**Kick-off memo: remote ultrasound robot cart**

Many small hospitals have patients but no sonographer. We will build the patient's end of a remote scanning system: a seven-axis, torque-sensing arm with a probe holder, on a wheeled cabinet. A doctor in another town guides the probe, and an assistant stands by the patient. We plan 120 carts a year.

Targets:
- With the cabinet against the couch, the probe must work plumb up to 600 mm beyond the cabinet's front, on skin 1,000 mm above the floor. The couch leaves 200 mm free beneath it.
- Payload 7 kg at a tool face to ISO 9409-1-50-4-M6, including all that holds the probe. Contact force along the probe: 40 N.
- Every joint turns at 120 deg/s or more.
- The cart, less its arm, stays within 1,350 x 850 mm in plan, and weighs at most 160 kg.
- Grip 850 to 1,100 mm above the floor, for a push of 200 N. The cart must not tip, with the arm in any position.
- 230 V ward socket, 1,000 W supply.
- A stop button within the assistant's reach. If mains fails, the probe leaves the patient by itself. With no power at all, one person can free the patient.
- Gel and wipe-down disinfectant daily. IEC 60601-1 applies.

It must fit the ward's own convex probe (waist 28 x 20 mm, lead leaving sideways) and take its scanner's HDMI video. It carries a 320 x 196 mm monitor with VESA 75 holes, which the assistant turns by hand.

We assemble, wire and test in house, and have a general machine shop. Our usual suppliers cover plastics and rubber, sheet metal, forgings and castings, extrusions, composites, printing, coatings, circuit boards and drives.

## Design

**Getting over the couch**

The couch settles the layout. For a plumb probe on skin at 1,000 mm, the wrist axis must be 289 mm higher, at 1,289. I put the shoulder at 1,052. Links of 434 and 428 mm, offset by 62 and 50, stretch to 869 mm from shoulder to wrist. That leaves √(869² − 237²) = 836 mm horizontally, and the probe hangs another 80 mm out: 916 mm from the arm's column.

The column could stand in the middle of the cabinet, which balances best. The cabinet is about 610 mm deep, so its middle is some 150 mm further back. The reach beyond its front would be about 610 mm at full stretch, with nothing left for rocking the probe. I put the column near the front edge, 154 mm behind the panel's face, and get 762 mm. The base must then go under the couch. If the couch stopped at the base's front edge, 477 mm from the column, only 439 mm would remain. So the front of the base is two low legs, 166 mm high.

**Staying upright**

At full stretch the flange is 0.98 m from the shoulder, so 7 kg asks 7 × 9.81 × 0.98 = 67 N m. The links add an estimated 60, giving about 127 N m. A sideways push of 200 N at the grip adds 192, which makes 319. The worst castor contact is 271 mm from the centre line (300 less a trail of 29). Reckoned at a cautious 140 kg, the cart resists with 1,373 N × 0.271 = 372 N m, which also exceeds the shoulder's peak torque of 217. Castors at 240 mm, on a base 10 kg lighter, would leave 1,275 × 0.211 = 269, and the push would tip the cart. Without power the arm can't be parked first, so the base must hold it stretched out.

This is also why the chassis is a 15 mm steel plate of about 56 kg. An 8 mm plate would be 26 kg lighter and leave some 303 N m, less than the 319. The plate is laser-cut, with tapped holes for the castors, floor locks and frame.

On it stands a welded frame: four posts of 40 x 40 x 4 tube between an 8 mm sole and a 12 mm deck. If the front pair took the whole 127 N m over their 156 mm spacing, each would carry 814 N, or 1.5 MPa. The frame is sized for stiffness and threads. The deck is drilled after welding, so that the heat can't shift its holes.

**Seven joints, three sizes**

Planetary gears would be simple, but 5 arc minutes of backlash at the shoulder is 1.4 mm at the flange, on somebody's skin. I take hollow strain wave gears with frameless motors. One size throughout would put a 110 mm module in the wrist, where 76 is enough. I build one design in three sizes:

| Axes | Gear | Rated / peak, N m | Speed, deg/s | Motor, W |
|---|---|---|---|---|
| 1, 2, 3 | 25, 120:1 | 140 / 217 | 150 | 500 |
| 4 | 20, 100:1 | 64 / 107 | 150 | 250 |
| 5, 6, 7 | 14, 100:1 | 14 / 36 | 180 | 90 |

The shoulder needs 140 × 2.62 / 0.75 = 489 W at full torque and speed, hence 500 W. Its 127 N m rules out size 20. Axis 1 is vertical and only accelerates the arm. At the elbow the payload asks 7 × 9.81 × 0.54 = 37 N m, and about 59 with the links' weight. Axis 3 is worst with the upper arm level and the forearm square to it, out to the side: the elbow's 59 N m, plus 130 N beyond the elbow on its 62 mm offset, make 67. That is over the 64 of size 20, which could rest there with only about 6.5 kg, so axis 3 takes size 25. The larger module weighs about 1.4 kg more, but sits so near the shoulder that it adds only 2 N m there. The wrist pitch and forearm roll see 7 × 9.81 × 0.112 = 8 N m, plus about 2 from the head. Axis 7 turns the probe about its own length.

One crossed roller bearing per joint takes the bending. On axis 1, 127 N m over an 88 mm raceway is a couple of 1.4 kN; the supplier must confirm the moment rating.

Motor current would hide a light touch behind gear friction, so each flexspline reacts on a steel disc with four gauged spokes. Eight screws hold it, M4 at the shoulder. At about 4.8 kN each, after scatter and settling, and a friction of 0.15, the shoulder's would hold 8 × 4,800 × 0.15 × 0.0185 = 107 N m, below the rated torque. A diamond-coated shim goes between; it must give a friction of 0.31 for the peak.

Housings and gear cases are round, so they are turned from 6061. The torque discs and motor shafts are 42CrMo4.

An outside harness would snag and be hard to wipe. Mine runs through centre tubes with bores of 18, 14 and 10 mm, as loose thin cores gripped only at the drive boards, so the twist spreads along them.

**Links and skins**

Links milled from solid would need split shells to become hollow. I use investment castings in A356-T6 with 4 mm walls, and machine only the seats, end faces and holes. The throats where the limbs leave the shoulder and elbow barrels are the weak places. Two cast webs brace each, with a 22 mm gap for the harness. In an emergency stop I estimate up to 175 MPa in the worst corner, against a yield of about 190. The temper is therefore compulsory. Over a patient that margin is too thin: IEC 60601-1 asks a tensile safety factor of 4 of a casting that may stretch less than 5% before it breaks, so a strength of about 240 MPa allows only 60. The throats must be thickened outward until the stress is about a third of today's, at some cost in weight, and calculated again, with axis 3's large brake and the 64 mm window in the yoke through which its screws are reached.

Most large covers are vacuum-formed ABS, 3 mm with 3° of draft; injection tools that size make no sense for 120 sets. Small caps and lids are sintered PA12. The hood is one piece, with a rubber ring round the arm's foot, and the deck under it is closed too. Foam rings with a PTFE face fill the seams of axes 1 to 6, and a lip wiper closes axis 7.

**Holding the probe, and letting go**

A six-axis force sensor sits on the tool face. The holder grips the probe's waist between rubber liners, and two hand knobs release it. Along the probe, 40 N is well inside the sensor's 200 N. Sideways at the tip it would be 40 × 0.199 = 8 N m, exactly the sensor's limit, so the controller must keep side force lower.

The red button on the handle neck, like a second one on a lead at the couch, cuts drive power and closes every brake at once. Nothing moves afterwards, so the patient needs another way out. A button at the wrist frees axes 3 to 7, while the hand on it carries the forearm, an estimated 45 N. The shoulder opens only with a second button held too, which takes two people. A 120 Wh battery lets the controller lift the probe and park when mains fails. With no power, the two knobs free the probe and the cart rolls away.

**Power, monitor and handle**

Mains passes an isolation transformer, then a 1,000 W, 48 V supply. The drives are held to 720 W; computers, router, monitor and fan take 107 W. The units sit on three trays that slide in from the side, with the transformer on the frame's sole.

The monitor's arm has friction pivots with disc springs, and pins that stop its swing and swivel. The handle's neck is cast. A push of 200 N, 220 mm above the deck, gives 44 N m, or about 730 N on each row of bolts 60 mm apart.

**Building it**

Base, frame and front panel come first, then the filled trays, arm foot, handle and hood. The arm, tool and monitor follow, and the shells and rear panel close it. Joint modules are run in on the bench. Eight radial screws under a white band release the whole arm from its column hub.

**Check against the brief**

- Reach: met, 762 mm against 600; the base is 166 mm high under the couch, which leaves 200.
- Payload 7 kg: not yet shown at the shoulder and elbow. With its centre at the tool face, it asks 127 of 140 N m at the shoulder and 59 of 64 at the elbow, which is under a tenth to spare on estimated link weights. Both sums must be repeated with the links' true weights and the thicker throats. Met on axis 3, with 67 of 140 in its worst pose, and on wrist pitch and forearm roll, with 10 of 14.
- Contact 40 N along the probe: met with the probe plumb, when it relieves the arm.
- Joint speed: met, 150 deg/s at the slowest against 120, though the 720 W cap prevents all joints doing so at once.
- Plan size: met, within 1,350 x 850 mm. About 1,190 x 828 mm with the castors turned outward; 821 mm over raised lock pedals, 846 as they pass level. The locks stand 20 mm further in than the castors, or their pedals would pass at 886.
- Mass: not yet shown. A full tally with battery and transformer gives about 156 kg of 160. The thicker throats and the safety controller must share the 4 kg that remain, and their weight has yet to be worked out. To be weighed.
- Grip: met, 960 mm, between 850 and 1,100. A push of 200 N on one handlebar, 166 mm out from the neck, bends its tube with at most 33 N m, or 25 MPa against a yield of 235.
- Tipping: met on paper on level ground. With the arm stretched out the same way, a push at the grip makes 192 + 127 = 319 N m, against 551 about the front castors and 372 sideways. That is only 17% to spare, on estimated weights, so a sideways push on the first cart must prove it. Slopes are to be tested.
- Supply: not shown. 827 W, and at most 144 W more on the three 1 A rails, make 971 W at 48 V. That leaves 3% of 1,000 W for the losses of transformer, supply and converter, relay and contactor coils, the safety controller and battery charging. These must be added up, and the drives' 720 W cap lowered to suit, before the draw at the wall is tested.
- Stop, mains failure and hand release: provided. The stop button on the handle lies 585 mm behind the cabinet's front, so up to 1,185 mm from the probe, beyond an arm's length. A second one therefore comes in the box, with a hook for the couch and a 3 m lead to a socket on the rear panel; the way round the cabinet to the furthest probe takes about 2.1 m. While it is unplugged, the arm can't run. Its reach from the patient's side is to be tested, as are the release times.
- Cleaning: built for wiping, with no IP rating claimed. Whether paint, acrylic and foam withstand the ward's disinfectant every day is to be tested, and what doesn't must be replaced.
- IEC 60601-1: missed until the throats have their safety factor and the safety controller guards the monitor; the rest is to be tested.
- Probe, video, tool face and monitor: met, by a holder for a 28 x 20 mm waist that leaves the lead's way out open above its jaws, an HDMI socket to the capture card, four M6 threads on a 50 mm circle, and a VESA 75 plate on hand-turned pivots for the 320 x 196 mm monitor.

Three points stay open. The arm has no hard stops, so only software keeps a joint from overwinding the harness. Its upper arm and elbow can reach the monitor, so software keeps them apart. A hand at the monitor could be crushed, and fixed stops on axes 1 and 2 wouldn't hold off the forearm. A safety controller, separate from that software, must stop the arm before any part of it gets there, or any joint overruns its range. How it gets two independent readings of every joint, and how much stopping distance it must allow, have to be worked out. The harness's life in twist is unproven, and must be shown by cycling each size of joint over its full range before release.

Not yet in the model, and holding up its release:
- thicker throats and safety controller, for safety.

design.py (build123d, millimetres) builds the pieces and their assembly, and ends with product, the parts list, where each made piece names the folder of its shop programs. Part 1 of 5:

FILE: design.py
"""Remote ultrasound robot cart: a seven-axis torque-sensing arm with its probe holder, on a wheeled cabinet."""

import functools
import math
from collections import defaultdict, namedtuple
from dataclasses import dataclass

from build123d import *


# ---- Arm: axes. A link's Z runs along it, its X is the pitch axis ----
SHOULDER_Z = 1052
UPPER_ARM, ELBOW_OFFSET = 434, 62
FOREARM, FOREARM_OFFSET = 428, 50
WRIST_OFFSET = 80
POSE_2, POSE_4, POSE_6 = 47, 90, 43

# ---- Arm: skins ----
WALL = 4  # of the cast links and the handle's neck
STOCK = 1  # on their seats
SEAM = 1  # from a joint's bearing to the link that it drives
SEAM_RING, SEAM_ROOM = 3, 2.1  # the white foam ring that fills the seam between two links: free, and as fitted
GASKET, GASKET_ROOM, GASKET_W = 1.5, 1, 3  # the foam under caps, lid and covers: free, as fitted, and across
CORD, CORD_ROOM, CORD_GROOVE = 1.2, 0.9, 1.6  # O-rings: free, as fitted, and the width of their rebate
SLOT_PLAY = 0.5  # of a dowel along its slot, each way
BLEND = 10  # from a limb into its barrel
PLAY = 0.04  # of a pilot in its bore, and of a glued seat
PILOT = 0.02  # of the pilots that keep the parts of a gear on one axis
SLIDE = 0.1  # of a seat in a casting, and of a glued one whose face is not finished
TIGHT, BEARING_TIGHT = 0.04, 0.01  # of a press fit, and of a bearing on its ground journal
Barrel = namedtuple("Barrel", "r near far seam crown mouth sunk circle screws")
SHOULDER = Barrel(r=69, near=103, far=-104, seam=-40, crown=4.5, mouth=92, sunk=90, circle=105, screws=4)
ELBOW = Barrel(r=58, near=88, far=-94, seam=-44, crown=4.5, mouth=76, sunk=78, circle=88, screws=4)
WRIST = Barrel(r=43, near=56, far=-104, seam=-59, crown=3, mouth=59, sunk=53, circle=68, screws=4)
RIM, CAP, CAP_SUNK, BADGE_D = 6, 3, 1, 60
SHELF, SHELF_LIP, BULKHEAD = 8, 3, 7  # what the joint modules are bolted to
THROAT_GAP, HORN_TURN = 22, -49  # the harness's way between the webs in the throats of yoke and elbow, and where the elbow's lies round its barrel
DRIVER_D, DRIVER_BOSS, DRIVER_PLUG = 8, (13, 6), 4  # ways to the screws of axis 5
YOKE_WINDOW, YOKE_PATCH = 64, (74, 0.25)  # the way to the screws of axis 3, and the film that shuts it
HUB_D, HUB_SKIRT, HUB_LEDGE, HUB_SCREWS, HUB_SCREW_Z = 120, 11, 10, 8, 10  # the column stands on a hub, and is screwed to it from the side
BAND, BAND_LIP = (16, 1), 2  # the flush white band over those screws
GREASE_Z, GREASE_TURN, GREASE_BOSS = 88, 10, 7  # the screws round the forearm's root
# Rows: z along the link, x0 to x1 across, y0 to y1 through, then the widest line's y and how full the low-y half is
COLUMN_ROWS = [(-126, -66, 66, -66, 66), (-88, -66, 66, -66, 66), (-68, -65, 66, -59, 59), (-48, -60, 68, -41, 41), (-22, -52, 70, -33, 33)]
YOKE_ROWS = [(22, -64, 56, -36, 36), (46, -66, 62, -43, 43), (63, -66, 66, -59, 59), (78, -66, 66, -66, 66), (112, -66, 66, -66, 66)]
UPPER_ARM_ROWS = [(113, -66, 66, -66, 66, 0), (200, -66, 65, -66, 65, 0), (222, -64, 66, -66, 64, -2), (280, -44, 72, -66, 48, -15), (345, -15, 78, -62, 26, -26), (400, 2, 80, -65, 8, -33), (440, 6, 78, -78, -12, -45)]
HORN_ROWS = [(-12, -76, -48, 12, 50), (12, -78, -20, 4, 69), (36, -68, 24, 2, 87), (58, -53, 44, 2, 96), (70, -48, 48, 2, 98), (80, -48, 48, 2, 98)]
FOREARM_ROWS = [(81, -48, 48, -48, 48), (172, -45, 45, -44, 46), (194, -47, 41, -41, 44), (240, -77, -7, -25, 40), (290, -99, -49, -11, 42), (312, -102, -57, -9, 42), (370, -102, -62, -12, 37), (422, -99, -63, -20, 29)]
HEAD_ROWS = [(-54, -43, 43, 27, 123, 80, 2.3), (-40, -43, 43, 16, 123, 80, 2.6), (0, -43, 43, 8, 123, 80, 2.8), (34, -43, 43, 16, 123, 80, 2.6), (58, -43, 43, 35, 123, 80, 2.1), (75, -43, 43, 37, 123, 80, 2)]
HEAD_BEARING_Z, LID, LID_SCREWS = 66, 8, [(0, 113), (20, 46), (-20, 46)]
Hatch = namedtuple("Hatch", "plane width length r proud screws")
UPPER_HATCH = Hatch(Plane((34, -25, 292), x_dir=(math.cos(math.radians(20)), 0, -math.sin(math.radians(20))), z_dir=(0, -1, 0)), 50, 92, 16, 0, [(0, -38), (0, 38)])
FORE_HATCH = Hatch(Plane((-8, 4, 204), x_dir=(0, 1, 0), z_dir=(math.cos(math.radians(38)), 0, math.sin(math.radians(38)))), 44, 58, 14, 0, [(0, -21), (0, 21)])
HEAD_HATCH = Hatch(Plane((15, 76, 7), x_dir=(0, 1, 0), z_dir=(1, 0, 0)), 58, 104, 12, 2.5, [(u, v) for u in (-16, 16) for v in (-39, 39)])  # a screw in each corner of the raised field
HATCH_SKIN, HATCH_LEDGE, HATCH_PAD, HATCH_GAP = 2, 6, 3.2, 0.2
WRIST_BUTTON, WRIST_BUTTON_Z = (22, 5), -40  # its boss on the head's far side: across and thick


@dataclass(frozen=True)
class Module:
    """One size of joint. Z is its axis and points to the output."""
    size: int  # of the strain wave gear
    ratio: int
    watts: int
    rated: int  # the gear's limits for average and for repeated torque; the motor gives them at an efficiency of 0.75
    peak: int
    speed: int
    kilograms: float  # of the gear set, which the other bought parts go with
    d: float
    circle: float  # of the case screws
    height: float  # to the face of the crossed roller bearing
    base: float
    disc: float
    pilot: float
    can: float
    stator: tuple  # outside, bore, length
    bearing: tuple  # name, bore, outside, width, inner ring's outside
    seal: tuple  # outside, width
    hub_seal: tuple  # bore, outside
    shaft_bore: float
    collar: float
    tube: float
    tube_bearing: float  # outside
    cup: float
    hub: tuple  # outside, bolt circle
    spline: tuple  # outside, width, bolt circle
    roller: tuple  # bore, raceway, width
    flange: tuple  # outside, bolt circle, pilot, dowel
    window: tuple  # radius, width
    brake: float
    ring: float
    screws: tuple  # M of the case, hub, spline, link and brake screws
    lead: tuple  # each of the motor's three wires, and the bore that they pass
    amps: int  # peak in a phase
    sockets: tuple  # of the harness, and of the motor

    top = property(lambda m: m.height + SEAM + FLANGE)
    spline_z = property(lambda m: m.height - m.roller[2])
    flange_z = property(lambda m: m.spline_z + SPIGOT + 1.5)
    disc_z = property(lambda m: m.base + m.disc)
    seal_z = property(lambda m: m.base + SPIGOT - m.seal[1])
    bearing_z = property(lambda m: m.seal_z - 1 - m.bearing[3])
    stator_z = property(lambda m: m.bearing_z - 1 - m.stator[2])
    rotor_z = property(lambda m: (m.stator_z + 3, m.stator_z + m.stator[2] - 3))
    can_z = property(lambda m: m.stator_z - 3)
    plate_z = property(lambda m: m.can_z - m.bearing[3])
    brake_z = property(lambda m: m.plate_z - m.brake)
    encoder_z = property(lambda m: m.brake_z - 0.5 - ENCODER_HUB)
    board_z = property(lambda m: m.brake_z - STANDOFF)
    can_circle = property(lambda m: (m.can + m.stator[0]) / 2)
    board_circle = property(lambda m: m.can - 8)
    lead_r = property(lambda m: (m.stator[0] + m.stator[1]) / 4)
    seat = property(lambda m: m.bearing[1] - 1)
    gauge_hole = property(lambda m: 3.5 if m.size > 14 else 3)
    hub_pilot = property(lambda m: m.bearing[1] + 5)
    brake_pilot = property(lambda m: m.bearing[2] + 2)
    nose = property(lambda m: m.pilot - 2 * CORD_GROOVE)


FLANGE, SPIGOT, RECESS, STANDOFF, BOARD, BOARD_HOLE = 12, 2.5, 3, 16, 1.6, 14
NOSE = CORD_ROOM - (RECESS - SPIGOT)
DOWEL, DOWEL_OUT = 12, 5  # the dowels' length, and how far they stand into their slots
ENCODER_HUB, THIN_BEARING, HUB_SEAL, SET_SCREW = 8.5, 4, 4, (2.5, 4)
MOTOR_LEAD, BRAKE_LEAD, GAUGE_LEAD, ENCODER_LEAD, MODULE_DOWEL, BOARD_TURN = 210, 160, 90, 30, 45, 30  # degrees round the module
SHIM, END_PLAY, LEAD_SLIT = 0.2, 0.3, 3
# Sockets that lie on a drive board: from the pins to the mouth, from the board's rim to the middle, and where the pegs lie across
Socket = namedtuple("Socket", "name length inset pegs")
XT30, MR30 = Socket("XT30", 13.1, 10, ()), Socket("MR30", 13.2, 11, ())  # 15 A, and 30 A at the peak
NANO_2, NANO_3 = Socket("Nano-Fit 2", 10.4, 7, (-1.25, 1.25)), Socket("Nano-Fit 3", 10.4, 8, (-2.5, 2.5))  # 6.5 A
PLUG_OUT, PLUG_Z, SIGNAL_PLUG = 8, 2.8, 7  # how far a plug stands out of its socket, its middle over the board, and the top of one that stands
PLUG_STROKE = 8  # how far a plug is drawn back to come out
NANO_PEG = 1.7, 7.18  # a peg's hole, and its way from the pins
# The harness is of loose, fine-stranded cores without sheath or screen: two of 1.5 mm2, or of 0.5 mm2 beyond axis 4, and six of 0.14 mm2, or seven up to axis 2.
POWER_CORE, WRIST_CORE, THIN_CORE = 2.4, 1.6, 0.8
SIGNAL, SENSOR_LEAD = 2.4, 1.7  # the thin cores, of which CAN is a twisted pair, and the three of them that go on to the force sensor; each set is drawn as one
SLACK_R, SLACK_Z = 18, 21  # the loop of the force sensor's lead, over the last board
LARGE = Module(25, 120, 500, 140, 217, 150, 0.42, d=110, circle=102, height=54, base=6, disc=10, pilot=95, can=90, stator=(76, 46, 24), bearing=("6805", 25, 37, 7, 28.8), seal=(32, 4), hub_seal=(28, 35), shaft_bore=21, collar=28,
               tube=20, tube_bearing=27, cup=64, hub=(46, 37), spline=(85, 10, 75), roller=(67, 88, 12), flange=(92, 52, 30, 5), window=(35.5, 18), brake=14, ring=44, screws=(4, 4, 5, 6, 3), lead=(2.4, 6), amps=17, sockets=(XT30, MR30))
MEDIUM = Module(20, 100, 250, 64, 107, 150, 0.24, d=90, circle=84, height=48, base=6, disc=9, pilot=78, can=74, stator=(60, 37, 22), bearing=("6804", 20, 32, 7, 23.8), seal=(27, 4), hub_seal=(22, 28), shaft_bore=17, collar=23,
                tube=16, tube_bearing=22, cup=51, hub=(40, 32), spline=(70, 8, 62), roller=(54, 72, 11), flange=(76, 42, 26, 4), window=(29, 14), brake=13, ring=36, screws=(3, 4, 4, 5, 3), lead=(1.9, 5), amps=9, sockets=(XT30, MR30))
SMALL = Module(14, 100, 90, 14, 36, 180, 0.10, d=76, circle=69, height=38, base=5, disc=8, pilot=60, can=58, stator=(46, 28, 18), bearing=("6803", 17, 26, 5, 19.9), seal=(24, 3), hub_seal=(20, 26), shaft_bore=13, collar=19.5,
               tube=12, tube_bearing=18, cup=36, hub=(32, 26), spline=(50, 7, 44), roller=(38, 54, 9), flange=(58, 31, 20, 3), window=(22.5, 11), brake=11, ring=30, screws=(3, 2.5, 3, 4, 2.5), lead=(1.6, 4), amps=5, sockets=(NANO_2, NANO_3))

# ---- Tool: force sensor, holder and probe, along axis 7 ----
TOOL_D, TOOL_CIRCLE, TOOL_PILOT, TOOL_TURN = 63, 50, 31.5, 22.5  # ISO 9409-1-50-4-M6
TOOL_Z = HEAD_BEARING_Z + SEAM + FLANGE
SENSOR, SENSOR_D, SENSOR_CIRCLE = 23, 62, 22
SENSOR_PILOT, SENSOR_DOWEL = (12, 3), (4, 5)  # across and deep
SENSOR_POCKET, SENSOR_SOCKET = (22, 9), (9, 5, 4)  # toward the flange: across, and how far past its face; the JST GH socket on its floor
TRIM_SEAL, TRIM_SCREW_Z, TRIM_TURN = (72, 4), 4.5, 135  # the wiper round the tool flange, and the trim ring's two screws
HOLDER_Z, HOLDER_FLANGE = TOOL_Z + SENSOR, 7
HOLDER_PLAY = 0.2  # of its pilot in the sensor, and across the dowel's slot
SPINE_W, SPINE_Y = 42, (22, 46)
CLAMP_Z, CLAMP_W, CLAMP_Y = (200, 254), 50, (-9, 52)
KNOB_Y, KNOB_Z, KNOB_D = 26, (211, 236), 14
LOOP_Y, LOOP_Z, LOOP_BAR, LOOP_W, LOOP_SCREWS = (46, 87), (80, 180), 12, 20, (124, 156)
GUIDE_BUTTON, GUIDE_LEAD_Z = (11, 7), 89
PROBE_T, PROBE_W, PROBE_HEAD, PROBE_Z, LINER = 20, 28, 50, (134, 289), 2
STUB_D, STUB_BEND = 14, 9

# ---- Base ----
CASTOR_X, CASTOR_Y, CASTOR_H, WHEEL_D, WHEEL_W, WHEEL_GAP, TRAIL = 300, (-430, 532), 148, 125, 20, 28, 29
LOCK_X, LOCK_Y, LOCK_LIFT, LOCK_PIVOT, PEDAL, PEDAL_RISE = 280, (-268, 380), 14, (-22, 66), 165, 22
CHASSIS_T = 15
EDGE_BREAK = 0.5  # round the rims of chassis, sole and rear panel, which are too large to be tumbled
CHASSIS_Z = CASTOR_H + CHASSIS_T
SHEET_WALL, DRAFT = 3, 3  # of the formed covers
BASE_OUTLINE = [(185, -196, 70), (242, -477, 48), (356, -477, 54), (356, -150, 200), (269, -10, 130), (269, 120, 200), (355, 260, 200), (355, 572, 54), (250, 572, 45), (190, 502, 80)]
SKIRT_Z, SKIRT_LEG_Z, SKIRT_RAMP, SKIRT_R = 98, 138, 56, 20
SKIRT_STEPS = {"front outer": -198, "front inner": -311, "rear": 322}
PLINTH_W, PLINTH_Y, PLINTH_H, PLINTH_R, PLINTH_DRAFT = 262, (-110, 374), 30, 32, 12
PLINTH_SEAM = 6, 0.8  # how far from the plinth, and how deep; the plinth is part of the base cover, and its seam a groove

# ---- Frame ----
POST, POST_WALL, POST_X, POST_Y = 40, 4, 78, (-62, 322)
SOLE_T, DECK_T, TRAY_T, DECK_Z, TRAY_Z = 8, 12, 4, 740, (280, 430, 580)
RAIL, TRAY_FLANGE, TRAY_EAR, TRAY_SCREW = (180, 8, 20), 28, 7, 17  # a tray slides in on two rails, and is screwed to the posts by its flange
FRAME_W, FRAME_Y, DECK_W, DECK_Y = 208, (-88, 348), 222, (-96, 364)
INTAKE_W, INTAKE_L, INTAKE_Y, INTAKE_SLOT = 90, 88, (-24, 284), 8  # cooling air comes in through chassis and sole
FOOT_D, FOOT_T, FOOT_CIRCLE = 172, 12, 152
DIAMOND_HEAD, DIAMOND_SHANK = (8, 6), (6, 9)  # the pin that clocks the foot: across and long

# ---- Cabinet ----
CABINET_X, CABINET_EDGE, SHELL_SEAM = 137, 22, 0.6
HOOD_SEAM = (-140, 744), (160, 803)
LOWER_SEAM_Z, LOWER_SEAM = 240, (1.5, 0.8)  # what lies below is part of the shells, and the seam a groove
ROOF_INSET = (CABINET_X - CABINET_EDGE) * math.tan(math.radians(DRAFT))  # of the shells' edges, by their draft; hood and rear cover are flush with them
HOOD_TABS, COVER_TABS = (-70, 70), (230, 320)  # where they are screwed to the deck's edges
BRACKET_L, BRACKET_H, BRACKET_LAP, LAP_GAP = 190, (-60, 25), 6, 0.4  # the hood's brackets reach down behind the shells
COVER_FLANGE, COVER_RELIEF, COVER_LIP, COVER_NOTCH = 56, (6, 4), 35, 9  # the last two in degrees, round the bend at the neck
SEAL_T, SEAL_W, SEAL_GRIP = 2.5, 9, 0.8  # rubber rings under hood and rear cover, round the arm's foot and the monitor's post, which both stand still
SCOOP_AT, SCOOP, SCOOP_FLOOR = (410, 965), (290, 7, 160), 245  # the shallow hollow in each side, under the step behind the neck: its rim's radius, depth and blends
CABINET_SIDE = [(-152, 197, 56), (457, 197, 78), (457, 750, 112), (166, 797, 48), (106, 929, 30), (-152, 882, 60)]
PANEL_W, PANEL_Z, PANEL_R, PANEL_EDGE, PANEL_PROUD, PANEL_BACK = 226, (212, 880), 42, 8, 2, -100
PANEL_Y = CABINET_SIDE[0][0] - PANEL_PROUD
INSERT_W, INSERT_Z, INSERT_T, BOND = 136, (600, 836), 2.5, 0.1
OVAL, BUTTON_Z, BUTTON_D, LIGHT, LIGHT_Z, SPEAKER_Z = (104, 42), 803, 19, (38, 5), 757, 686
VENT, VENT_Z, VENT_PITCH, VENT_COUNT = (3, 9), 251, (10, 13), (15, 3)
LUG_X, LUG_Y, LUG_LEG, LUG_H, LUG_T = POST_X - 12, POST_Y[1] + POST / 2, 50, 40, 3
REAR_W, REAR_Z, REAR_T, REAR_STANDOFF = DECK_W + 2 * SHEET_WALL, (284, 654), 3, 100
REAR_Y = LUG_Y + LUG_T + REAR_STANDOFF
MOUNT_Z, STUD_Z = (330, 620), (350, 690)  # of the shells' lugs and pegs and the panel's studs
PEG_NECK, PEG_HEAD, SHELL_SLIDE = 7, (12, 3), 7  # a shell slides forward into the front post's keyholes
FAN, FAN_Z, INLET_AT, SOCKET_AT, REAR_EARTH = 80, 535, (-36, 380), [(18, 380), (54, 380), (18, 440)], (-20, 320)
MAIN_SWITCH, MAIN_SWITCH_AT = (22, 40, 46), (-36, 452)  # its thread, and its body across and deep

# ---- Handle ----
NECK_W, NECK_EDGE, NECK_Y, NECK_TOP, NECK_UNDER = 136, 7, (120, 180), 982, 938
NECK_SIDE = [(NECK_Y[0], DECK_Z), (NECK_Y[1], DECK_Z), (NECK_Y[1], 815, 30), (300, NECK_UNDER, 50), (544, NECK_UNDER, 18), (544, NECK_TOP, 18), (312, NECK_TOP, 120), (NECK_Y[0], 876, 24)]
NECK_FOOT, NECK_BOLT_X, NECK_BOLT_Y = (192, 92, 10), 83, (120, 180)
BAR_D, BAR_WALL, BAR_Z, BAR_Y, BAR_X, BAR_R, BAR_SCREW_X = 32, 2, 960, (350, 508), (28, 234), 54, 46
STOP_Y, RELEASE_Y, STOP_D = 431, 476, 16
BUTTON_FIELD, FIELD_Z = 46, NECK_TOP - 1  # both buttons stand in a shallow oval

# ---- Monitor and its arm ----
PIVOT_Y, SWING, SWING_TURN, SWING_Z, SWING_W, SWING_HUB = 330, 206, -8, (797, 843), 30, 42
JOURNAL, BUSH, PIVOT_CAP = 20, (24, 14, 28, 1.5), (36, 10)
SQUARE, SQUARE_R, SQUARE_IN, SQUARE_LEAD = 14, 2.5, 2, 0.5  # on each journal's end: across, its corners, how far it stands in the cap, and the cap's lead-in
PIVOT_FLOOR, CAP_GAP = 4.5, 0.5  # the cap under its spring, and its room to follow wear
STOP_PIN, STOP_R = (5, 12), 17  # half of its length stands out, into a groove in the swing arm's hub
SWING_PIN, SWING_PIN_HOLE = (STOP_PIN[0], 20), 4.98  # the post's stop pin has the whole arm for a lever: it is hardened, sits deeper, and stands out as far
PIVOT_PILOT, PIVOT_CIRCLE = (12, 4), 30  # under the post
MONITOR_LEAD, LEAD_Y, LEAD_HOLE = 4.5, 284, 12
SWING_RANGE, SWIVEL_RANGE, TILT = (-20, 0), (-40, 10), 10  # degrees from the pose as drawn; within these stops the screen stays 25 outside the shoulder's sweep
MONITOR_TURN, KNUCKLE_D, KNUCKLE_W, TONGUE, TILT_Z, TILT_R = 12, 48, 42, 30, 874, 19
FRICTION_WASHER, DISC_SPRING, CAP_FLOOR = (28, 8.4, 1.6), (16, 8.2, 1), 3  # outside, bore, height as fitted
MAST, MAST_Z, MAST_SCREWS, PLUG = (30, 30, 3, 8), (904, 1214), (914, 934), 40
FLUTE, FLUTE_PITCH, FLUTE_END = (3, 1), 13, 26  # two run along the swing arm's top and the mast's front: across and deep
MONITOR, SCREEN, MONITOR_Z, VESA, VESA_T = (320, 24, 196), (276, 155), 1176, 75, 3  # VESA 75

# ---- Electrics on the trays ----
Unit = namedtuple("Unit", "what grams tray spots width length height")
UNITS = {
    "Drive supply": Unit("switching supply 48 V 21 A 1000 W, medical", 1950, 0, [(-30, 128)], 127, 280, 41),
    "Braking shunt": Unit("shunt regulator 52 V with 5 ohm 100 W resistor", 450, 0, [(68, 66)], 46, 160, 36),
    "Soft start": Unit("DC inrush limiter 48 V 20 A, 4.7 ohm for 50 ms, with 2200 uF", 180, 0, [(68, 230)], 46, 80, 36),
    "Battery": Unit("DC UPS 48 V 20 A, 120 Wh LiFePO4 with charger, protection, thermistor, start input and status and shutdown port", 1400, 1, [(-50, 64)], 90, 170, 70),
    "Router": Unit("5G router 24 V 8 W", 380, 1, [(-50, 228)], 90, 104, 28),
    "Logic supply": Unit("DC converter 48 V to 24 V 6.5 A 150 W", 320, 1, [(20, 34)], 42, 110, 40),
    "Fuse block": Unit("fuse block 80 V DC with fuses of 15 A, 5 A and three of 1 A", 90, 1, [(20, 148)], 42, 60, 40),
    "Safety relay": Unit("two-channel safety relay 24 V with monitored reset, four instant safety contacts and a signal contact", 280, 1, [(20, 242)], 42, 76, 90),
    "Contactor": Unit("DC contactor 60 V 40 A with mirror contact, coil 24 V", 420, 1, [(69, 20), (69, 130)], 45, 78, 80),
    "Arm controller": Unit("fanless real-time controller 24 V 40 W with CAN", 1700, 2, [(0, 50)], 180, 140, 52),
    "Video computer": Unit("fanless computer 24 V 45 W with capture card and audio", 1600, 2, [(0, 215)], 180, 130, 52),
}
EAR, TRANSFORMER = 12, (176, 90, 130)
LUG_STACK = 0.6, 0.8  # toothed washer and ring lug of the earth wire

# ---- Screws ----
PITCH = {2: 0.4, 2.5: 0.45, 3: 0.5, 4: 0.7, 5: 0.8, 6: 1, 8: 1.25, 10: 1.5, 12: 1.75, 16: 1, 19: 1, 22: 1}
CLEAR = {2: 2.4, 2.5: 2.9, 3: 3.4, 4: 4.5, 5: 5.5, 6: 6.6, 8: 9, 10: 11}
HEAD = {2: 3.8, 2.5: 4.5, 3: 5.5, 4: 7, 5: 8.5, 6: 10, 8: 13, 10: 16}
SUNK_HEAD = 2.24  # ISO 10642, times d
REAM_ROOM = 0.5  # how much deeper a blind hole is drilled than reamed


# ======== Features that many pieces share ========

UP, DOWN = Vector(0, 0, 1), Vector(0, 0, -1)
Drilled = namedtuple("Drilled", "at way d depth thread through sink counter reamed", defaults=(0, True, 0, None, False))
Seat = namedtuple("Seat", "at way d cored depth fit")
Profile = namedtuple("Profile", "outside inside")
DowelSlot = namedtuple("DowelSlot", "at way dowel depth")


def polar(r, angle, z=0):
    return Vector(r * math.cos(math.radians(angle)), r * math.sin(math.radians(angle)), z)


def circle_of(d, count, first=0, z=0):
    return [polar(d / 2, first + 360 * k / count, z) for k in range(count)]


def rod(d, start, end):
    start, end = Vector(start), Vector(end)
    return Solid.make_cylinder(d / 2, (end - start).length, Plane(start, z_dir=end - start))


def disc(d, z0, z1, on=Plane.XY):
    return Solid.make_cylinder(d / 2, z1 - z0, on.offset(z0))


def block(x0, x1, y0, y1, z0, z1):
    return Solid.make_box(x1 - x0, y1 - y0, z1 - z0, Plane((x0, y0, z0)))


def plain(points, way, d, depth, **words):
    return [Drilled(Vector(p), Vector(way), d, depth, **words) for p in points]


def clear(points, way, m, depth, **words):
    return plain(points, way, CLEAR[m], depth, **words)


def sunk(points, way, m, depth):
    return clear(points, way, m, depth, sink=SUNK_HEAD * m)


def tapped(points, way, m, depth, through=True):
    """A blind one is drilled three pitches deeper than its thread."""
    return plain(points, way, m, depth if through else depth + 3 * PITCH[m], thread=depth, through=through)


def rivet_holes(points, way, m, wall):
    """For rivet nuts, where a wall is too thin for a thread."""
    return plain(points, way, m + 2, wall)


def moved(plane, features):
    """Holes or seats that are given on a plane, in the piece's coordinates."""
    return [f._replace(at=plane.from_local_coords(f.at), way=plane.from_local_coords(f.way) - plane.origin) for f in features]


def cutters(holes):
    """What the drills take away. Threads are plain, at the major diameter."""
    solids = []
    for h in holes:
        end = h.depth + 0.3 * h.through
        if h.thread and not h.through:
            side = [(h.d / 2, h.thread), ((h.d - PITCH[h.d]) / 2, h.thread), ((h.d - PITCH[h.d]) / 2, end)]
        elif h.reamed and not h.through:
            side = [(h.d / 2, end), (h.d / 2 - 0.1, end), (h.d / 2 - 0.1, end + REAM_ROOM)]
            end += REAM_ROOM
        else:
            side = [(h.d / 2, end)]
        if h.sink:
            side = [(h.sink / 2 + 1, -1), (h.d / 2, (h.sink - h.d) / 2), *side]
        elif h.counter:
            side = [(h.counter[0] / 2, -0.3), (h.counter[0] / 2, h.counter[1]), (h.d / 2, h.counter[1]), *side]
        else:
            side = [(h.d / 2, -0.3), *side]
        outline = Wire.make_polygon([(r, 0, z) for r, z in [(0, side[0][1]), *side, (0, end)]])
        solids.append(Solid.revolve(Face(outline), 360, Axis.Z).moved(Location(Plane(h.at, z_dir=h.way))))
    return solids


def seat_cutters(seats):
    """Round seats that are milled into a casting; "at" is the middle of the floor. One that fits has a lead-in."""
    solids = [rod(s.d, s.at, s.at - s.way * s.depth) for s in seats]
    return solids + [Solid.make_cone(s.d / 2 - 0.1, s.d / 2 + 0.5, 0.6, Plane(s.at - s.way * (s.fit - 0.5), z_dir=-s.way)) for s in seats if s.fit]


def steps(z, *lengths):
    """Corners (r, z) of a stepped diameter that starts at z; each step is (d, the z where it ends)."""
    points = []
    for d, end in lengths:
        points += [(d / 2, z), (d / 2, end)]
        z = end
    return points


def turned_outline(profile, chamfer_size=0.4):
    """Outside and inside of a turned piece from its low end up, with a lead-in chamfer on every square outer corner."""
    low, high = profile.outside[0][1], profile.outside[-1][1]
    inside = profile.inside or [(0, low), (0, high)]
    loop, out = [Vector(*p) for p in profile.outside + inside[::-1]], []
    for k, p in enumerate(loop):
        a, b = p - loop[k - 1], loop[(k + 1) % len(loop)] - p
        size = min(chamfer_size, 0.4 * a.length, 0.4 * b.length)
        square = p.X > 0 and a.normalized().cross(b.normalized()).Z > 0.999
        out.append([(q.X, q.Y) for q in ([p - a.normalized() * size, p + b.normalized() * size] if square and size >= 0.15 else [p])])
    count = len(profile.outside)
    return sum(out[:count], []), sum(out[count:], [])[::-1]


def section_of(profile):
    outside, inside = turned_outline(profile)
    return Face(Wire.make_polygon([(r, 0, z) for r, z in outside + inside[::-1]]))


def slot_outline(s):
    """It points at the piece's axis: the pilot centres, and the dowel only clocks."""
    r = (s.dowel + PILOT) / 2
    return Plane(s.at, x_dir=(s.at.X, s.at.Y, 0), z_dir=s.way) * rounded(window(-r - SLOT_PLAY, r + SLOT_PLAY, -r, r, r))


def turned(profile, holes=(), slots=()):
    with BuildPart() as part:
        revolve(section_of(profile), Axis.Z)
        for s in slots:
            extrude(slot_outline(s), s.depth, dir=s.way, mode=Mode.SUBTRACT)
        if holes:
            add(cutters(holes), mode=Mode.SUBTRACT)
    return part.part


def ring(outside, bore, z0, z1):
    return Profile(steps(z0, (outside, z1)), steps(z0, (bore, z1)) if bore else [])


def rounded(corners, grow=0):
    """A flat outline through corners (x, y) or (x, y, radius), grown all round."""
    points, count = [Vector(*c[:2]) for c in corners], len(corners)
    hand = math.copysign(1, sum(points[k - 1].cross(points[k]).Z for k in range(count)))
    bends = []
    for k, (p, corner) in enumerate(zip(points, corners)):
        a, b = (p - points[k - 1]).normalized(), (points[(k + 1) % count] - p).normalized()
        p += (a + b).cross(UP) * hand * grow / (1 + a.dot(b))
        r = max(corner[2] + grow * math.copysign(1, hand * a.cross(b).Z), 0) if corner[2:] else 0
        half = math.radians(a.get_angle(b)) / 2
        bends.append((p - a * r * math.tan(half), p + (b - a).normalized() * r * (1 / math.cos(half) - 1), p + b * r * math.tan(half)) if r else (p, p, p))
    edges = []
    for k, (start, middle, end) in enumerate(bends):
        edges += [Edge.make_line(bends[k - 1][2], start)] if (start - bends[k - 1][2]).length > 1e-6 else []
        edges += [Edge.make_three_point_arc(start, middle, end)] if start != end else []
    face = Face(Wire(edges))
    return face if face.normal_at().Z > 0 else -face


def window(u0, u1, v0, v1, r):
    return [(u0, v0, r), (u1, v0, r), (u1, v1, r), (u0, v1, r)]


def prism(face, plane, z0, z1):
    return Solid.extrude(plane.offset(z0) * face, plane.z_dir * (z1 - z0))


def even(rows, count):
    """Rows at even steps, on curves that pass through the given ones and never overshoot them."""
    rows = [(*r[:5], r[5] if r[5:] else (r[3] + r[4]) / 2, r[6] if r[6:] else 2) for r in rows]
    runs = [math.hypot(b[0] - a[0], max(abs(v - u) for u, v in zip(a[1:5], b[1:5]))) for a, b in zip(rows, rows[1:])]
    rates = [[(v - u) / h for u, v in zip(a, b)] for a, b, h in zip(rows, rows[1:], runs)]
    slopes = [rates[0], *([2 * p * q / (p + q) if p * q > 0 else 0 for p, q in zip(a, b)] for a, b in zip(rates, rates[1:])), rates[-1]]
    out = []
    for i in range(count):
        s, k = i * sum(runs) / (count - 1), 0
        while k < len(runs) - 1 and s > runs[k]:
            s, k = s - runs[k], k + 1
        t, h = s / runs[k], runs[k]
        out.append([(1 + 2 * t) * (1 - t) ** 2 * a + t * (1 - t) ** 2 * h * p + t * t * (3 - 2 * t) * b + t * t * (t - 1) * h * q for a, b, p, q in zip(rows[k], rows[k + 1], slopes[k], slopes[k + 1])])
    return out


def girth(row, count=24):
    """Points round a limb at one row."""
    z, x0, x1, y0, y1, mid, full = row
    points = []
    for k in range(count):
        c, s = math.cos(2 * math.pi * (k / count + 0.25)), math.sin(2 * math.pi * (k / count + 0.25))
        n = full if s < 0 else 2
        r = (abs(c) ** n + abs(s) ** n) ** (-1 / n)
        points.append(Vector((x0 + x1) / 2 + (x1 - x0) / 2 * r * c, mid + (y1 - mid if s > 0 else mid - y0) * r * s, z))
    return points


def loop_through(points):
    return Wire([Edge.make_spline(points, periodic=True, parameters=list(range(len(points) + 1)))])


def limb(rows, wall=0, past=(0, 0)):
    """A smooth solid along Z through rows; with a wall, the room inside it. past: how far each end is drawn out, or in."""
    return lofted(tuple(rows), wall, past)


@functools.cache
def lofted(rows, wall, past):
    grid = [girth(row) for row in even(rows, 20)]
    sections = []
    for k, points in enumerate(grid):
        before, after, moved_in = grid[max(k - 1, 0)], grid[min(k + 1, len(grid) - 1)], []
        lift = -past[0] if k == 0 else past[1] if k == len(grid) - 1 else 0
        for i, p in enumerate(points):
            outward = (points[(i + 1) % len(points)] - points[i - 1]).cross(UP).normalized()
            rise = after[i] - before[i]
            moved_in.append(p - outward * wall * min(math.hypot(1, rise.dot(outward) / rise.Z), 2) + UP * lift)
        sections.append(loop_through(moved_in))
    return Solid.make_loft(sections)


def blended(a, b, r):
    """Two solids as one, with a fillet where they meet."""
    both = (a + b).solid()
    meeting = [e for e in both.edges().filter_by(GeomType.BSPLINE) if all(s.shell().distance_to(e @ t) < 0.01 for s in (a, b) for t in (0.3, 0.7))]
    return both.fillet(r, meeting)


def drum(b, end, wall=0, at=(0, 0, 0)):
    """One half of a joint's barrel about X, from its seam to its crowned end; with a wall, the room inside, and the cap's opening."""
    way = math.copysign(1, end)
    seam = b.seam if way > 0 else b.seam - SEAM
    start, stop = (seam - way * 2, end - way * RIM) if wall else (seam, end)
    with BuildPart() as part:
        with BuildSketch():
            with BuildLine():
                shoulder = (end - way * 6 * b.crown, b.r - wall)
                arc = TangentArc(shoulder, (stop, b.r - wall - b.crown * ((stop - shoulder[0]) / (end - shoulder[0])) ** 2), tangent=(way, 0))
                mouth = [(stop, b.mouth / 2), (end + way * 12, b.mouth / 2), (end + way * 12, 0)] if wall else [(stop, 0)]
                Polyline(arc @ 1, *mouth, (start, 0), (start, b.r - wall), shoulder)
            make_face()
        revolve(axis=Axis.X)
    return Pos(at) * part.part


def saddle(b, way, wall=0, at=(0, 0, 0)):
    """The room in which the other half of the barrel turns; way is the side on which that lies."""
    seam = b.seam - SEAM * (way > 0)
    return Pos(at) * rod(2 * (b.r + 1.5 + wall), (seam - way * wall, 0, 0), (way * 150, 0, 0))


# ======== Joint module, in three sizes ========

def mount_spots(m, z):
    """Nine of twelve places; the case screws have the others."""
    return [at for k, at in enumerate(circle_of(m.circle, 12, 0, z)) if k % 4 != 1]


def case_spots(m, z):
    return circle_of(m.circle, 3, 30, z)


def disc_dowel(m, z):
    """Pressed into the motor housing, it stands in a slot of the torque disc, and backs the screws' friction."""
    return polar(m.circle / 2, MODULE_DOWEL, z)


def shelf_dowel(m, z):
    """Pressed into the link's shelf, it stands in a slot of the motor housing, and clocks the module."""
    return polar(m.circle / 2, MODULE_DOWEL + 180, z)


def flange_dowel(m):
    """Pressed into what the flange drives, it stands in a slot of the flange."""
    return polar(m.flange[1] / 2, 30, m.top)


def spline_spots(m, z):
    return circle_of(m.spline[2], 8, 0, z)


def gauge_way(m, z, depth):
    return plain([polar(m.can_circle / 2, GAUGE_LEAD, z)], UP, m.gauge_hole, depth)


def motor_way(m, z, depth, bush=0):
    return plain([polar(m.lead_r, MOTOR_LEAD, z)], UP, m.lead[1] + bush, depth)


def motor_housing_profile(m):
    """A lip stops the bearing from behind and the seal from the front. An O-ring lies round the spigot's nose."""
    front = m.base + SPIGOT
    return Profile(steps(m.can_z, (m.can, 0), (m.d - SLIDE, m.base), (m.pilot - PILOT, front - NOSE), (m.nose, front)),
                   steps(m.can_z, (m.stator[0] + PLAY, m.bearing_z - 1), (m.stator[0] - 4, m.bearing_z), (m.bearing[2] + PLAY / 2, m.seal_z - 1), (m.seal[0] - 2, m.seal_z), (m.seal[0], front)))


def motor_housing_holes(m):
    return (clear(mount_spots(m, m.base), DOWN, m.screws[0], m.base) + tapped(case_spots(m, m.base), DOWN, m.screws[0], m.base) + plain([disc_dowel(m, m.base)], DOWN, m.screws[0], m.base, reamed=True)
            + tapped(circle_of(m.can_circle, 3, 0, m.can_z), UP, m.screws[4], 8, False) + gauge_way(m, m.can_z, m.base + SPIGOT - m.can_z))


def motor_housing_slot(m):
    return DowelSlot(shelf_dowel(m, m.base), DOWN, m.screws[0], m.base)


def make_motor_housing(m):
    """Holds the stator, the front bearing and the shaft seal."""
    return turned(motor_housing_profile(m), motor_housing_holes(m), [motor_housing_slot(m)])


def end_plate_profile(m):
    low = m.plate_z - SPIGOT
    return Profile(steps(low, (m.brake_pilot - PLAY, m.plate_z), (m.can, m.can_z), (m.stator[0], m.can_z + SPIGOT)), steps(low, (m.bearing[2] - 3, m.plate_z + 2 - END_PLAY), (m.bearing[2] + PLAY / 2, m.can_z + SPIGOT)))


def end_plate_holes(m):
    thick = m.can_z - m.plate_z
    return clear(circle_of(m.can_circle, 3, 0, m.plate_z), UP, m.screws[4], thick) + gauge_way(m, m.plate_z, thick) + motor_way(m, m.plate_z, thick + SPIGOT, bush=1)


def lead_slit(m):
    """The middle line of the slit through which the motor's wires, with their plug on, are laid into their hole."""
    start = polar(m.lead_r, MOTOR_LEAD)
    return start, Vector(-math.sqrt((m.can / 2 + 1) ** 2 - start.Y**2), start.Y)


def make_end_plate(m):
    """Holds the rear bearing, and centres the brake."""
    with BuildPart() as part:
        revolve(section_of(end_plate_profile(m)), Axis.Z)
        with BuildSketch(Plane.XY.offset(m.plate_z)):
            SlotArc(Edge.make_line(*lead_slit(m)), LEAD_SLIT)
        extrude(amount=m.bearing[3] + SPIGOT, mode=Mode.SUBTRACT)
        add(cutters(end_plate_holes(m)), mode=Mode.SUBTRACT)
    return part.part


def wave_z(m):
    return m.spline_z - m.spline[1], m.spline_z - 1.5


def motor_shaft_profile(m, stock=0):
    """Stock: what the journals keep for grinding."""
    journal, seat, low = m.bearing[1] + BEARING_TIGHT + 2 * stock, m.seat + TIGHT + 2 * stock, m.encoder_z + THIN_BEARING + END_PLAY
    rear = (seat, m.plate_z + 1), (journal, m.can_z + 2), (m.collar - SLIDE, m.rotor_z[1]), (m.collar + 2, m.rotor_z[1] + 2)
    return Profile(steps(low, *rear, (m.collar - SLIDE, m.bearing_z), (journal, m.seal_z - 0.5), (seat, wave_z(m)[1])), steps(low, (m.shaft_bore, wave_z(m)[1])))


def make_motor_shaft(m):
    """Hollow. Both bearings are pressed on by their inner rings before it goes into the housing, the front one over the seal's thinner track.
    Only the front one is stopped in its seat. Wave generator and brake hub are pressed on with the shaft's other end on the anvil."""
    return turned(motor_shaft_profile(m))


def torque_disc_profile(m):
    return Profile(steps(m.base, (m.d - 0.4, m.disc_z), (m.hub_pilot - PILOT, m.disc_z + SPIGOT)), steps(m.base, (m.pilot, m.base + RECESS), (m.bearing[1] + 2, m.disc_z + SPIGOT)))


def torque_disc_holes(m):
    rim = clear(mount_spots(m, m.disc_z) + case_spots(m, m.disc_z), DOWN, m.screws[0], m.disc)
    return rim + tapped(circle_of(m.hub[1], 8, 0, m.disc_z), DOWN, m.screws[1], m.disc - RECESS)


def torque_disc_slot(m):
    return DowelSlot(disc_dowel(m, m.disc_z), DOWN, m.screws[0], m.disc)


def window_sweep(m):
    """Half the angle between a window's end centres, which leaves spokes 0.6 as wide as a window."""
    return 45 - math.degrees(math.asin(0.8 * m.window[1] / m.window[0]))


def make_torque_disc(m):
    """The flexspline's reaction bends its four spokes, where strain gauges read it."""
    with BuildPart() as part:
        revolve(section_of(torque_disc_profile(m)), Axis.Z)
        with BuildSketch(Plane.XY.offset(m.disc_z)):
            Circle(m.pilot / 2)
            Circle(m.hub[0] / 2, mode=Mode.SUBTRACT)
        extrude(amount=-RECESS, mode=Mode.SUBTRACT)
        with BuildSketch():
            for k in range(4):
                SlotArc(Edge.make_circle(m.window[0], start_angle=90 * k - window_sweep(m), end_angle=90 * k + window_sweep(m)), m.window[1])
        extrude(amount=m.disc_z, mode=Mode.SUBTRACT)
        extrude(slot_outline(torque_disc_slot(m)), m.disc, dir=DOWN, mode=Mode.SUBTRACT)
        add(cutters(torque_disc_holes(m)), mode=Mode.SUBTRACT)
    return part.part


def gear_case_profile(m):
    """An O-ring lies round the nose of each spigot."""
    low, high, spigot = m.disc_z - SPIGOT, m.spline_z + 1 + SPIGOT, m.pilot - PILOT
    return Profile(steps(low, (m.nose, low + NOSE), (spigot, low + SPIGOT), (m.d - 0.4, high - SPIGOT), (spigot, high - NOSE), (m.nose, high)), steps(low, (m.roller[1] + 1, high)))


def gear_case_holes(m):
    return clear(mount_spots(m, m.spline_z + 1) + case_spots(m, m.spline_z + 1), DOWN, m.screws[0], m.spline_z + 1 - m.disc_z)


def make_gear_case(m):
    """Stands round the gear, between the torque disc and the crossed roller bearing."""
    return turned(gear_case_profile(m), gear_case_holes(m))


def spline_screw(m):
    """Length of the screws from the flange into the circular spline, and the depth of their counterbore."""
    return (25, 6.5) if m.size > 14 else (20, 7)


def spline_holes(m):
    d = m.screws[2]
    return clear(spline_spots(m, m.top), DOWN, d, FLANGE, counter=(HEAD[d] + 0.5, spline_screw(m)[1]))


def flange_bore(m):
    """From the gear's side: the hub seal's seat, room for the hub, the centre tube's seat and its shoulder."""
    return (m.hub_seal[1], m.flange_z + HUB_SEAL), (m.hub_seal[0] + 1, m.flange_z + HUB_SEAL + 1.5), (m.tube + PLAY, m.top - 7), (m.tube - 2, m.top - 6)


def output_flange_profile(m):
    return Profile(steps(m.flange_z, (m.roller[0] - PILOT, m.top - FLANGE), (m.flange[0] - SLIDE, m.top), (m.flange[2] - PLAY, m.top + 3)), steps(m.flange_z, *flange_bore(m), (m.tube, m.top + 3)))


def output_flange_holes(m):
    """Threads and slot are blind, so the gear keeps its grease."""
    return spline_holes(m) + tapped(circle_of(m.flange[1], 6, 0, m.top), DOWN, m.screws[3], 9, False)


def output_flange_slot(m):
    return DowelSlot(flange_dowel(m), DOWN, m.flange[3], DOWEL_OUT + 0.5)


def make_output_flange(m):
    return turned(output_flange_profile(m), output_flange_holes(m), [output_flange_slot(m)])


def tool_flange_profile(m=SMALL):
    return Profile(steps(m.flange_z, (m.roller[0] - PILOT, m.top - FLANGE), (TOOL_D, m.top)), steps(m.flange_z, *flange_bore(m), (TOOL_PILOT, m.top)))


def tool_flange_holes(m=SMALL):
    return spline_holes(m) + tapped(circle_of(TOOL_CIRCLE, 4, TOOL_TURN + 45, m.top), DOWN, 6, FLANGE) + plain([polar(TOOL_CIRCLE / 2, TOOL_TURN, m.top)], DOWN, 6, FLANGE, reamed=True)


def make_tool_flange():
    """Output of axis 7: rim, holes and pilot of ISO 9409-1-50-4-M6."""
    return turned(tool_flange_profile(), tool_flange_holes())


def centre_tube_z(m):
    return m.board_z + 1, m.top - 7


def make_centre_tube(m):
    """Ground tube, glued into the flange and borne at its far end. It takes the harness through the joint, and the output's angle back to the encoder."""
    low, high = centre_tube_z(m)
    with BuildPart() as part:
        with BuildSketch(Plane.XY.offset(low)):
            Circle((m.tube + BEARING_TIGHT) / 2)
            Circle(m.tube / 2 - 1, mode=Mode.SUBTRACT)
        extrude(amount=high - low)
    return part.part


def encoder_hub_profile(m):
    step, high = m.encoder_z + THIN_BEARING, m.encoder_z + ENCODER_HUB
    return Profile(steps(m.encoder_z, (m.tube_bearing + 4 - PLAY, step), (m.tube_bearing + 6, high)), steps(m.encoder_z, (m.tube_bearing + PLAY / 2, step), (m.seat + TIGHT + PILOT, high)))


def encoder_hub_holes(m):
    r = m.tube_bearing / 2 + 3
    return tapped([(r, 0, m.encoder_z + (THIN_BEARING + ENCODER_HUB) / 2)], (-1, 0, 0), SET_SCREW[0], r - m.seat / 2)


def make_encoder_hub(m):
    """Carries the motor's encoder ring and the centre tube's bearing. It butts on the brake's hub, and comes off with one set screw."""
    return turned(encoder_hub_profile(m), encoder_hub_holes(m))


def board_seat(m):
    """The board lies with its underside to the brake."""
    return Pos(0, 0, m.board_z) * Rot(180, 0, BOARD_TURN)


def board_angle(angle):
    return -angle - BOARD_TURN


def board_spots(m):
    return circle_of(m.board_circle, 3, board_angle(60))


def power_sockets(m):
    """They lie along the rim, each with its plug inside the board's outline and a free way to draw it: the kind, the middle of the pins, and the angle that the mouth faces."""
    power, motor = m.sockets
    rows = {"link": (power, m.can / 2 - power.inset, 325, -90), "tube": (power, m.can / 2 - power.inset, 212, 90), "motor": (motor, m.can / 2 - motor.inset, 90, 90)}
    if m is MEDIUM:  # fused, for the thinner cores beyond axis 4
        rows["wrist"] = NANO_2, 16, 255, 60
    return {name: (kind, polar(r, angle) + polar(1 - (kind.length + PLUG_OUT) / 2, angle + turn), angle + turn) for name, (kind, r, angle, turn) in rows.items()}

def signal_sockets(m):
    """JST GH: the radius and the angle of the mouth. That for the tube stands; the others face the rim, the last three from under the board."""
    rows = {"tube": (16, 170), "link": (m.can / 2 - 2, 8)}
    return rows | {name: (m.can / 2 - 7, board_angle(angle)) for name, angle in (("brake", BRAKE_LEAD), ("encoders", ENCODER_LEAD), ("gauges", GAUGE_LEAD))}


def make_drive_board(m):
    """Three-phase bridge with its torque-off switch, two brake switches, encoder and gauge inputs and CAN."""
    with BuildPart() as part:
        with BuildSketch():
            Circle(m.can / 2)
            Circle(BOARD_HOLE / 2, mode=Mode.SUBTRACT)
            with Locations(board_spots(m)):
                Circle((m.screws[4] + 0.2) / 2, mode=Mode.SUBTRACT)
            for kind, pins, angle in power_sockets(m).values():
                for across in kind.pegs:
                    with Locations(pins + polar(NANO_PEG[1], angle) + polar(across, angle + 90)):
                        Circle(NANO_PEG[0] / 2, mode=Mode.SUBTRACT)
        extrude(amount=BOARD)
    return part.part


# Bought parts of a module

def make_stator(m):
    (outside, bore, length), low = m.stator, m.stator_z
    return turned(Profile(steps(low, (outside - 5, low + 4), (outside, low + length)), steps(low, (bore + 2, low + 4), (bore, low + length - 4), (bore + 2, low + length))))


def make_rotor(m):
    with BuildPart() as part:
        revolve(section_of(ring(m.stator[1] - 1, m.collar, *m.rotor_z)), Axis.Z)
        with PolarLocations(m.stator[1] / 2 - 1, 14):  # gaps between the magnets
            Box(3, 0.8, 200, mode=Mode.SUBTRACT)
    return part.part


def make_bearing_inner(m):
    return turned(ring(m.bearing[4], m.bearing[1], 0, m.bearing[3]))


def make_bearing_outer(m):
    _, _, outside, width, inner = m.bearing
    return turned(Profile(steps(0, (outside, width)), steps(0, (outside - 4, 0.3), (inner + 0.1, width - 0.3), (outside - 4, width))))


def make_thin_inner(m):
    return turned(ring((2 * m.tube + m.tube_bearing) / 3, m.tube, m.encoder_z, m.encoder_z + THIN_BEARING))


def make_thin_outer(m):
    low, high, third = m.encoder_z, m.encoder_z + THIN_BEARING, (m.tube_bearing - m.tube) / 3
    return turned(Profile(steps(low, (m.tube_bearing, high)), steps(low, (m.tube + 2 * third, low + 0.3), (m.tube + third + 0.1, high - 0.3), (m.tube + 2 * third, high))))


def lip_seal(bore, outside, width):
    """Its back is at z = 0, its open side to the grease. Rim and lip are drawn as fitted."""
    return turned(Profile(steps(0, (outside + TIGHT, width)), steps(0, (bore, 1.5), (outside - 2, width))))


def make_shaft_seal(m):
    return lip_seal(m.seat, *m.seal)


def make_hub_seal(m):
    """Between flange and wave generator: it keeps the grease out of the hollow shaft."""
    return lip_seal(*m.hub_seal, HUB_SEAL)


def make_gauge_sleeve(m):
    """The gauges' lead goes through it bare end first, and is potted in against the gear's grease."""
    return turned(ring(m.gauge_hole - SLIDE, m.gauge_hole - 1, m.brake_z, m.base + SPIGOT))


def make_friction_shim(m):
    """Diamond-coated: on bare steel the flexspline's screws would not hold the peak torque."""
    return turned(ring(m.hub[0], m.hub_pilot + 0.2, m.disc_z, m.disc_z + SHIM), clear(circle_of(m.hub[1], 8, 0, m.disc_z + SHIM), DOWN, m.screws[1], SHIM))


def make_flexspline(m):
    low, boss = m.disc_z + SHIM, m.screws[1] + 0.5 - SHIM
    outside = steps(low, (m.hub[0], low + 1), (m.cup, m.spline_z - 0.5))
    inside = steps(low, (m.hub_pilot, low + boss), (m.hub[0], low + 1.6), (m.cup - 1.2, m.spline_z - 0.5))
    return turned(Profile(outside, inside), clear(circle_of(m.hub[1], 8, 0, low + boss), DOWN, m.screws[1], boss))


def make_circular_spline(m):
    """Its spigot centres it in the roller bearing."""
    outside, width, _ = m.spline
    low, high = m.spline_z - width, m.spline_z + SPIGOT
    return turned(Profile(steps(low, (outside, m.spline_z), (m.roller[0] - PILOT, high)), steps(low, (m.cup + 0.2, high))), tapped(spline_spots(m, m.spline_z), DOWN, m.screws[2], width))


def make_wave_generator(m):
    """It goes on until the step in its bore meets the shaft's end. The hub seal runs on its ground hub."""
    (low, high), end = wave_z(m), m.flange_z + HUB_SEAL + 0.5
    return turned(Profile(steps(low, (m.cup - 1.4, high), (m.hub_seal[0], end)), steps(low, (m.seat, high), (m.shaft_bore, end))))


def raceway(m, r):
    middle = (m.spline_z + 1 + RECESS + m.height) / 2
    return [(r, middle - 2), (r + 2, middle), (r, middle + 2)]


def make_roller_inner(m):
    bore, race, _ = m.roller
    low, high = m.spline_z, m.height + SEAM
    return turned(Profile([(race / 2, low), *raceway(m, race / 2), (race / 2, high)], steps(low, (bore, high))), clear(spline_spots(m, high), DOWN, m.screws[2], high - low))


def make_roller_outer(m):
    _, race, width = m.roller
    low, r, d = m.spline_z + 1, race / 2 + 0.05, m.screws[0]
    inside = [*steps(low, (m.pilot, low + RECESS)), (r, low + RECESS), *raceway(m, r), (r, m.height)]
    return turned(Profile(steps(low, (m.d - 0.4, m.height)), inside), clear(mount_spots(m, m.height) + case_spots(m, m.height), DOWN, d, width - 1, counter=(HEAD[d] + 1, d - 0.5)))


def head_spots(m, z, apart=12):
    """The read head's screws; nearer together, its pegs."""
    return [polar(m.ring / 2 + 5, ENCODER_LEAD, z) + polar(s * apart / 2, ENCODER_LEAD + 90) for s in (-1, 1)]


def brake_screw(m):
    """Length of the screws through brake and end plate, and the z of their heads."""
    length = 25 if m.size > 14 else 20
    return length, m.can_z + 6 - length


def brake_threads(m):
    return tapped(circle_of(m.board_circle, 3, 60, m.brake_z), UP, m.screws[4], 7, False) + tapped(head_spots(m, m.brake_z), UP, 2, 5, False)


def brake_disc_d(m):
    return 2 * m.lead_r - m.lead[1] - 2.5


def make_brake(m):
    """Centred on the end plate. The motor's wires lie in a notch that is open to the rim."""
    d, room, face = m.screws[4], m.seat + 6.6, m.plate_z - RECESS
    inside = steps(m.brake_z, (room, face - 3.4), (brake_disc_d(m) + 0.6, face - 1), (room, face), (m.brake_pilot, m.plate_z))
    holes = clear(circle_of(m.can_circle, 3, 0, m.brake_z), UP, d, m.brake, counter=(HEAD[d] + 0.5, brake_screw(m)[1] - m.brake_z))
    with BuildPart() as part:
        revolve(section_of(Profile(steps(m.brake_z, (m.can, m.plate_z)), inside)), Axis.Z)
        with BuildSketch(Plane.XY.offset(m.brake_z)):
            SlotArc(Edge.make_line(polar(m.lead_r, MOTOR_LEAD), polar(m.can / 2, MOTOR_LEAD - 8)), m.lead[1] + 2)
        extrude(amount=m.brake, mode=Mode.SUBTRACT)
        add(cutters(holes + brake_threads(m) + gauge_way(m, m.brake_z, m.brake) + plain(head_spots(m, m.brake_z, 6), UP, 2 + PILOT, 3, through=False)), mode=Mode.SUBTRACT)
    return part.part


def make_brake_disc(m):
    """The disc floats on its hub's spline, so the brake comes off the hub; they are drawn as one"""
    low, high, face = m.encoder_z + ENCODER_HUB, m.plate_z + 1, m.plate_z - RECESS
    return turned(Profile(steps(low, (m.seat + 5, face - 3.2), (brake_disc_d(m), face - 1.2), (m.seat + 5, high)), steps(low, (m.seat, high))))


def make_motor_ring(m):
    return turned(ring(m.ring, m.tube_bearing + 4, m.encoder_z + 1, m.encoder_z + THIN_BEARING))


def output_ring_thread(m):
    return tapped([(m.tube / 2 + SET_SCREW[1], 0, m.encoder_z - 3.75)], (-1, 0, 0), SET_SCREW[0], SET_SCREW[1])


def make_output_ring(m):
    """Its nose butts on the tube's bearing; a set screw holds it, so that the joint can be opened."""
    low, high = centre_tube_z(m)[0], m.encoder_z
    return turned(Profile(steps(low, (m.tube + 2 * SET_SCREW[1], high - 2), (m.ring, high - 0.5), (m.tube + 2, high)), steps(low, (m.tube + BEARING_TIGHT + PILOT, high))), output_ring_thread(m))


def make_read_head(m):
    """Two sensors, one at the rim of each ring; two pegs set the gap."""
    with BuildPart() as part:
        add(block(m.ring / 2 + 0.5, m.ring / 2 + 8.5, -8.5, 8.5, m.brake_z - 2, m.brake_z).rotate(Axis.Z, ENCODER_LEAD))
        add(block(m.ring / 2 + 0.5, m.ring / 2 + 3, -3.5, 3.5, m.encoder_z - 2, m.brake_z - 2).rotate(Axis.Z, ENCODER_LEAD))
        add([rod(2, at, at + UP * 2.5) for at in head_spots(m, m.brake_z, 6)])
        add(cutters(clear(head_spots(m, m.brake_z - 2), UP, 2, 2)), mode=Mode.SUBTRACT)
    return part.part


def make_gauge(m):
    """Under its sealing patch. Each spoke has one, and the four make one bridge, in which side forces and bending cancel."""
    with BuildPart() as part:
        add(block(m.window[0] - 4, m.window[0] + 4, -2.5, 2.5, m.disc_z - RECESS, m.disc_z - RECESS + 0.8))
    return part.part


# ======== Links: hollow investment castings; their inside corners are left sharp, simplified ========

Axle = namedtuple("Axle", "module housing output")  # where a module sits in the link that houses it, and in the one that it drives
Casting = namedtuple("Casting", "skin core seats holes")
BASE_SEAM_Z = SHOULDER_Z + COLUMN_ROWS[0][0] - SEAM  # axis 1 turns just over the hood
ELBOW_AT, WRIST_AT = (0, -ELBOW_OFFSET, UPPER_ARM), (0, 0, FOREARM)


def axle(m, way, housing, clock, output, turn):
    """housing, output: the middle of the roller bearing's face in each link; clock, turn: where the module's X points there."""
    return Axle(m, *(Plane(Vector(at) - Vector(way) * m.height, x_dir=x, z_dir=way) for at, x in ((housing, clock), (output, turn))))


AXLES = {
    1: axle(LARGE, (0, 0, 1), (0, 0, BASE_SEAM_Z), (0, 1, 0), (0, 0, BASE_SEAM_Z - SHOULDER_Z), (0, 1, 0)),
    2: axle(LARGE, (-1, 0, 0), (SHOULDER.seam, 0, 0), (0, 0, -1), (SHOULDER.seam, 0, 0), (0, 1, 0)),
    3: axle(LARGE, (0, 0, -1), (0, 0, UPPER_ARM_ROWS[0][0]), (1, 0, 0), (0, 0, UPPER_ARM_ROWS[0][0]), (0, 1, 0)),
    4: axle(MEDIUM, (-1, 0, 0), (ELBOW.seam, *ELBOW_AT[1:]), (0, 1, -2), (ELBOW.seam, 0, 0), (0, 1, 0)),
    5: axle(SMALL, (0, 0, -1), (0, 0, FOREARM_ROWS[0][0]), (-1, 0, 0), (0, FOREARM_OFFSET, FOREARM_ROWS[0][0]), (1, 0, 0)),
    6: axle(SMALL, (-1, 0, 0), (WRIST.seam, 0, 0), (0, 2, -1), (WRIST.seam, *WRIST_AT[1:]), (0, 1, 0)),
    7: axle(SMALL, (0, 0, 1), (0, WRIST_OFFSET, HEAD_BEARING_Z), (0, -1, 0), (0, 0, HEAD_BEARING_Z), polar(1, 90 - TOOL_TURN)),
}
SEAM_D = {1: 2 * COLUMN_ROWS[0][2], 2: 2 * SHOULDER.r, 3: 2 * UPPER_ARM_ROWS[0][2], 4: 2 * ELBOW.r, 5: 2 * FOREARM_ROWS[0][2], 6: 2 * WRIST.r}


def shelf(k, d):
    """The ring inside a link that module k is bolted to, as cast, with a lead-in that the boring leaves."""
    m, on = AXLES[k].module, AXLES[k].housing
    return disc(d, -SHELF, SHELF_LIP, on) - [disc(m.can + 2, -SHELF - 1, 2, on), disc(m.d - 2 * STOCK, STOCK, SHELF_LIP + 1, on)] - Solid.make_cone(m.d / 2 - STOCK - 0.2, m.d / 2 + 0.6, 1.8, on.offset(SHELF_LIP - 1.7))


def shelf_seats(k):
    """The module's seat, and the link's end face, on which the seam's ring runs."""
    m, back = AXLES[k].module, SEAM_ROOM - SEAM
    face = [Seat(UP * (m.height - back), DOWN, SEAM_D[k] + 1, SEAM_D[k] - 3 * WALL, back + 0.1, 0)] if k in SEAM_D else []
    return moved(AXLES[k].housing, [Seat(Vector(), DOWN, m.d, m.can + 2, SHELF_LIP + 0.1, 0), *face])


def shelf_holes(k):
    m = AXLES[k].module
    return moved(AXLES[k].housing, tapped(mount_spots(m, 0), DOWN, m.screws[0], SHELF) + plain([shelf_dowel(m, 0)], DOWN, m.screws[0], SHELF, reamed=True))


def bulkhead(k, d):
    """The wall inside a link that is bolted to the face of flange k, as cast, with a window for the harness."""
    m, on = AXLES[k].module, AXLES[k].output
    return disc(d, m.top - STOCK, m.top + BULKHEAD, on) - disc(m.flange[2] - 2 * STOCK, m.top - 2, m.top + BULKHEAD + 1, on)
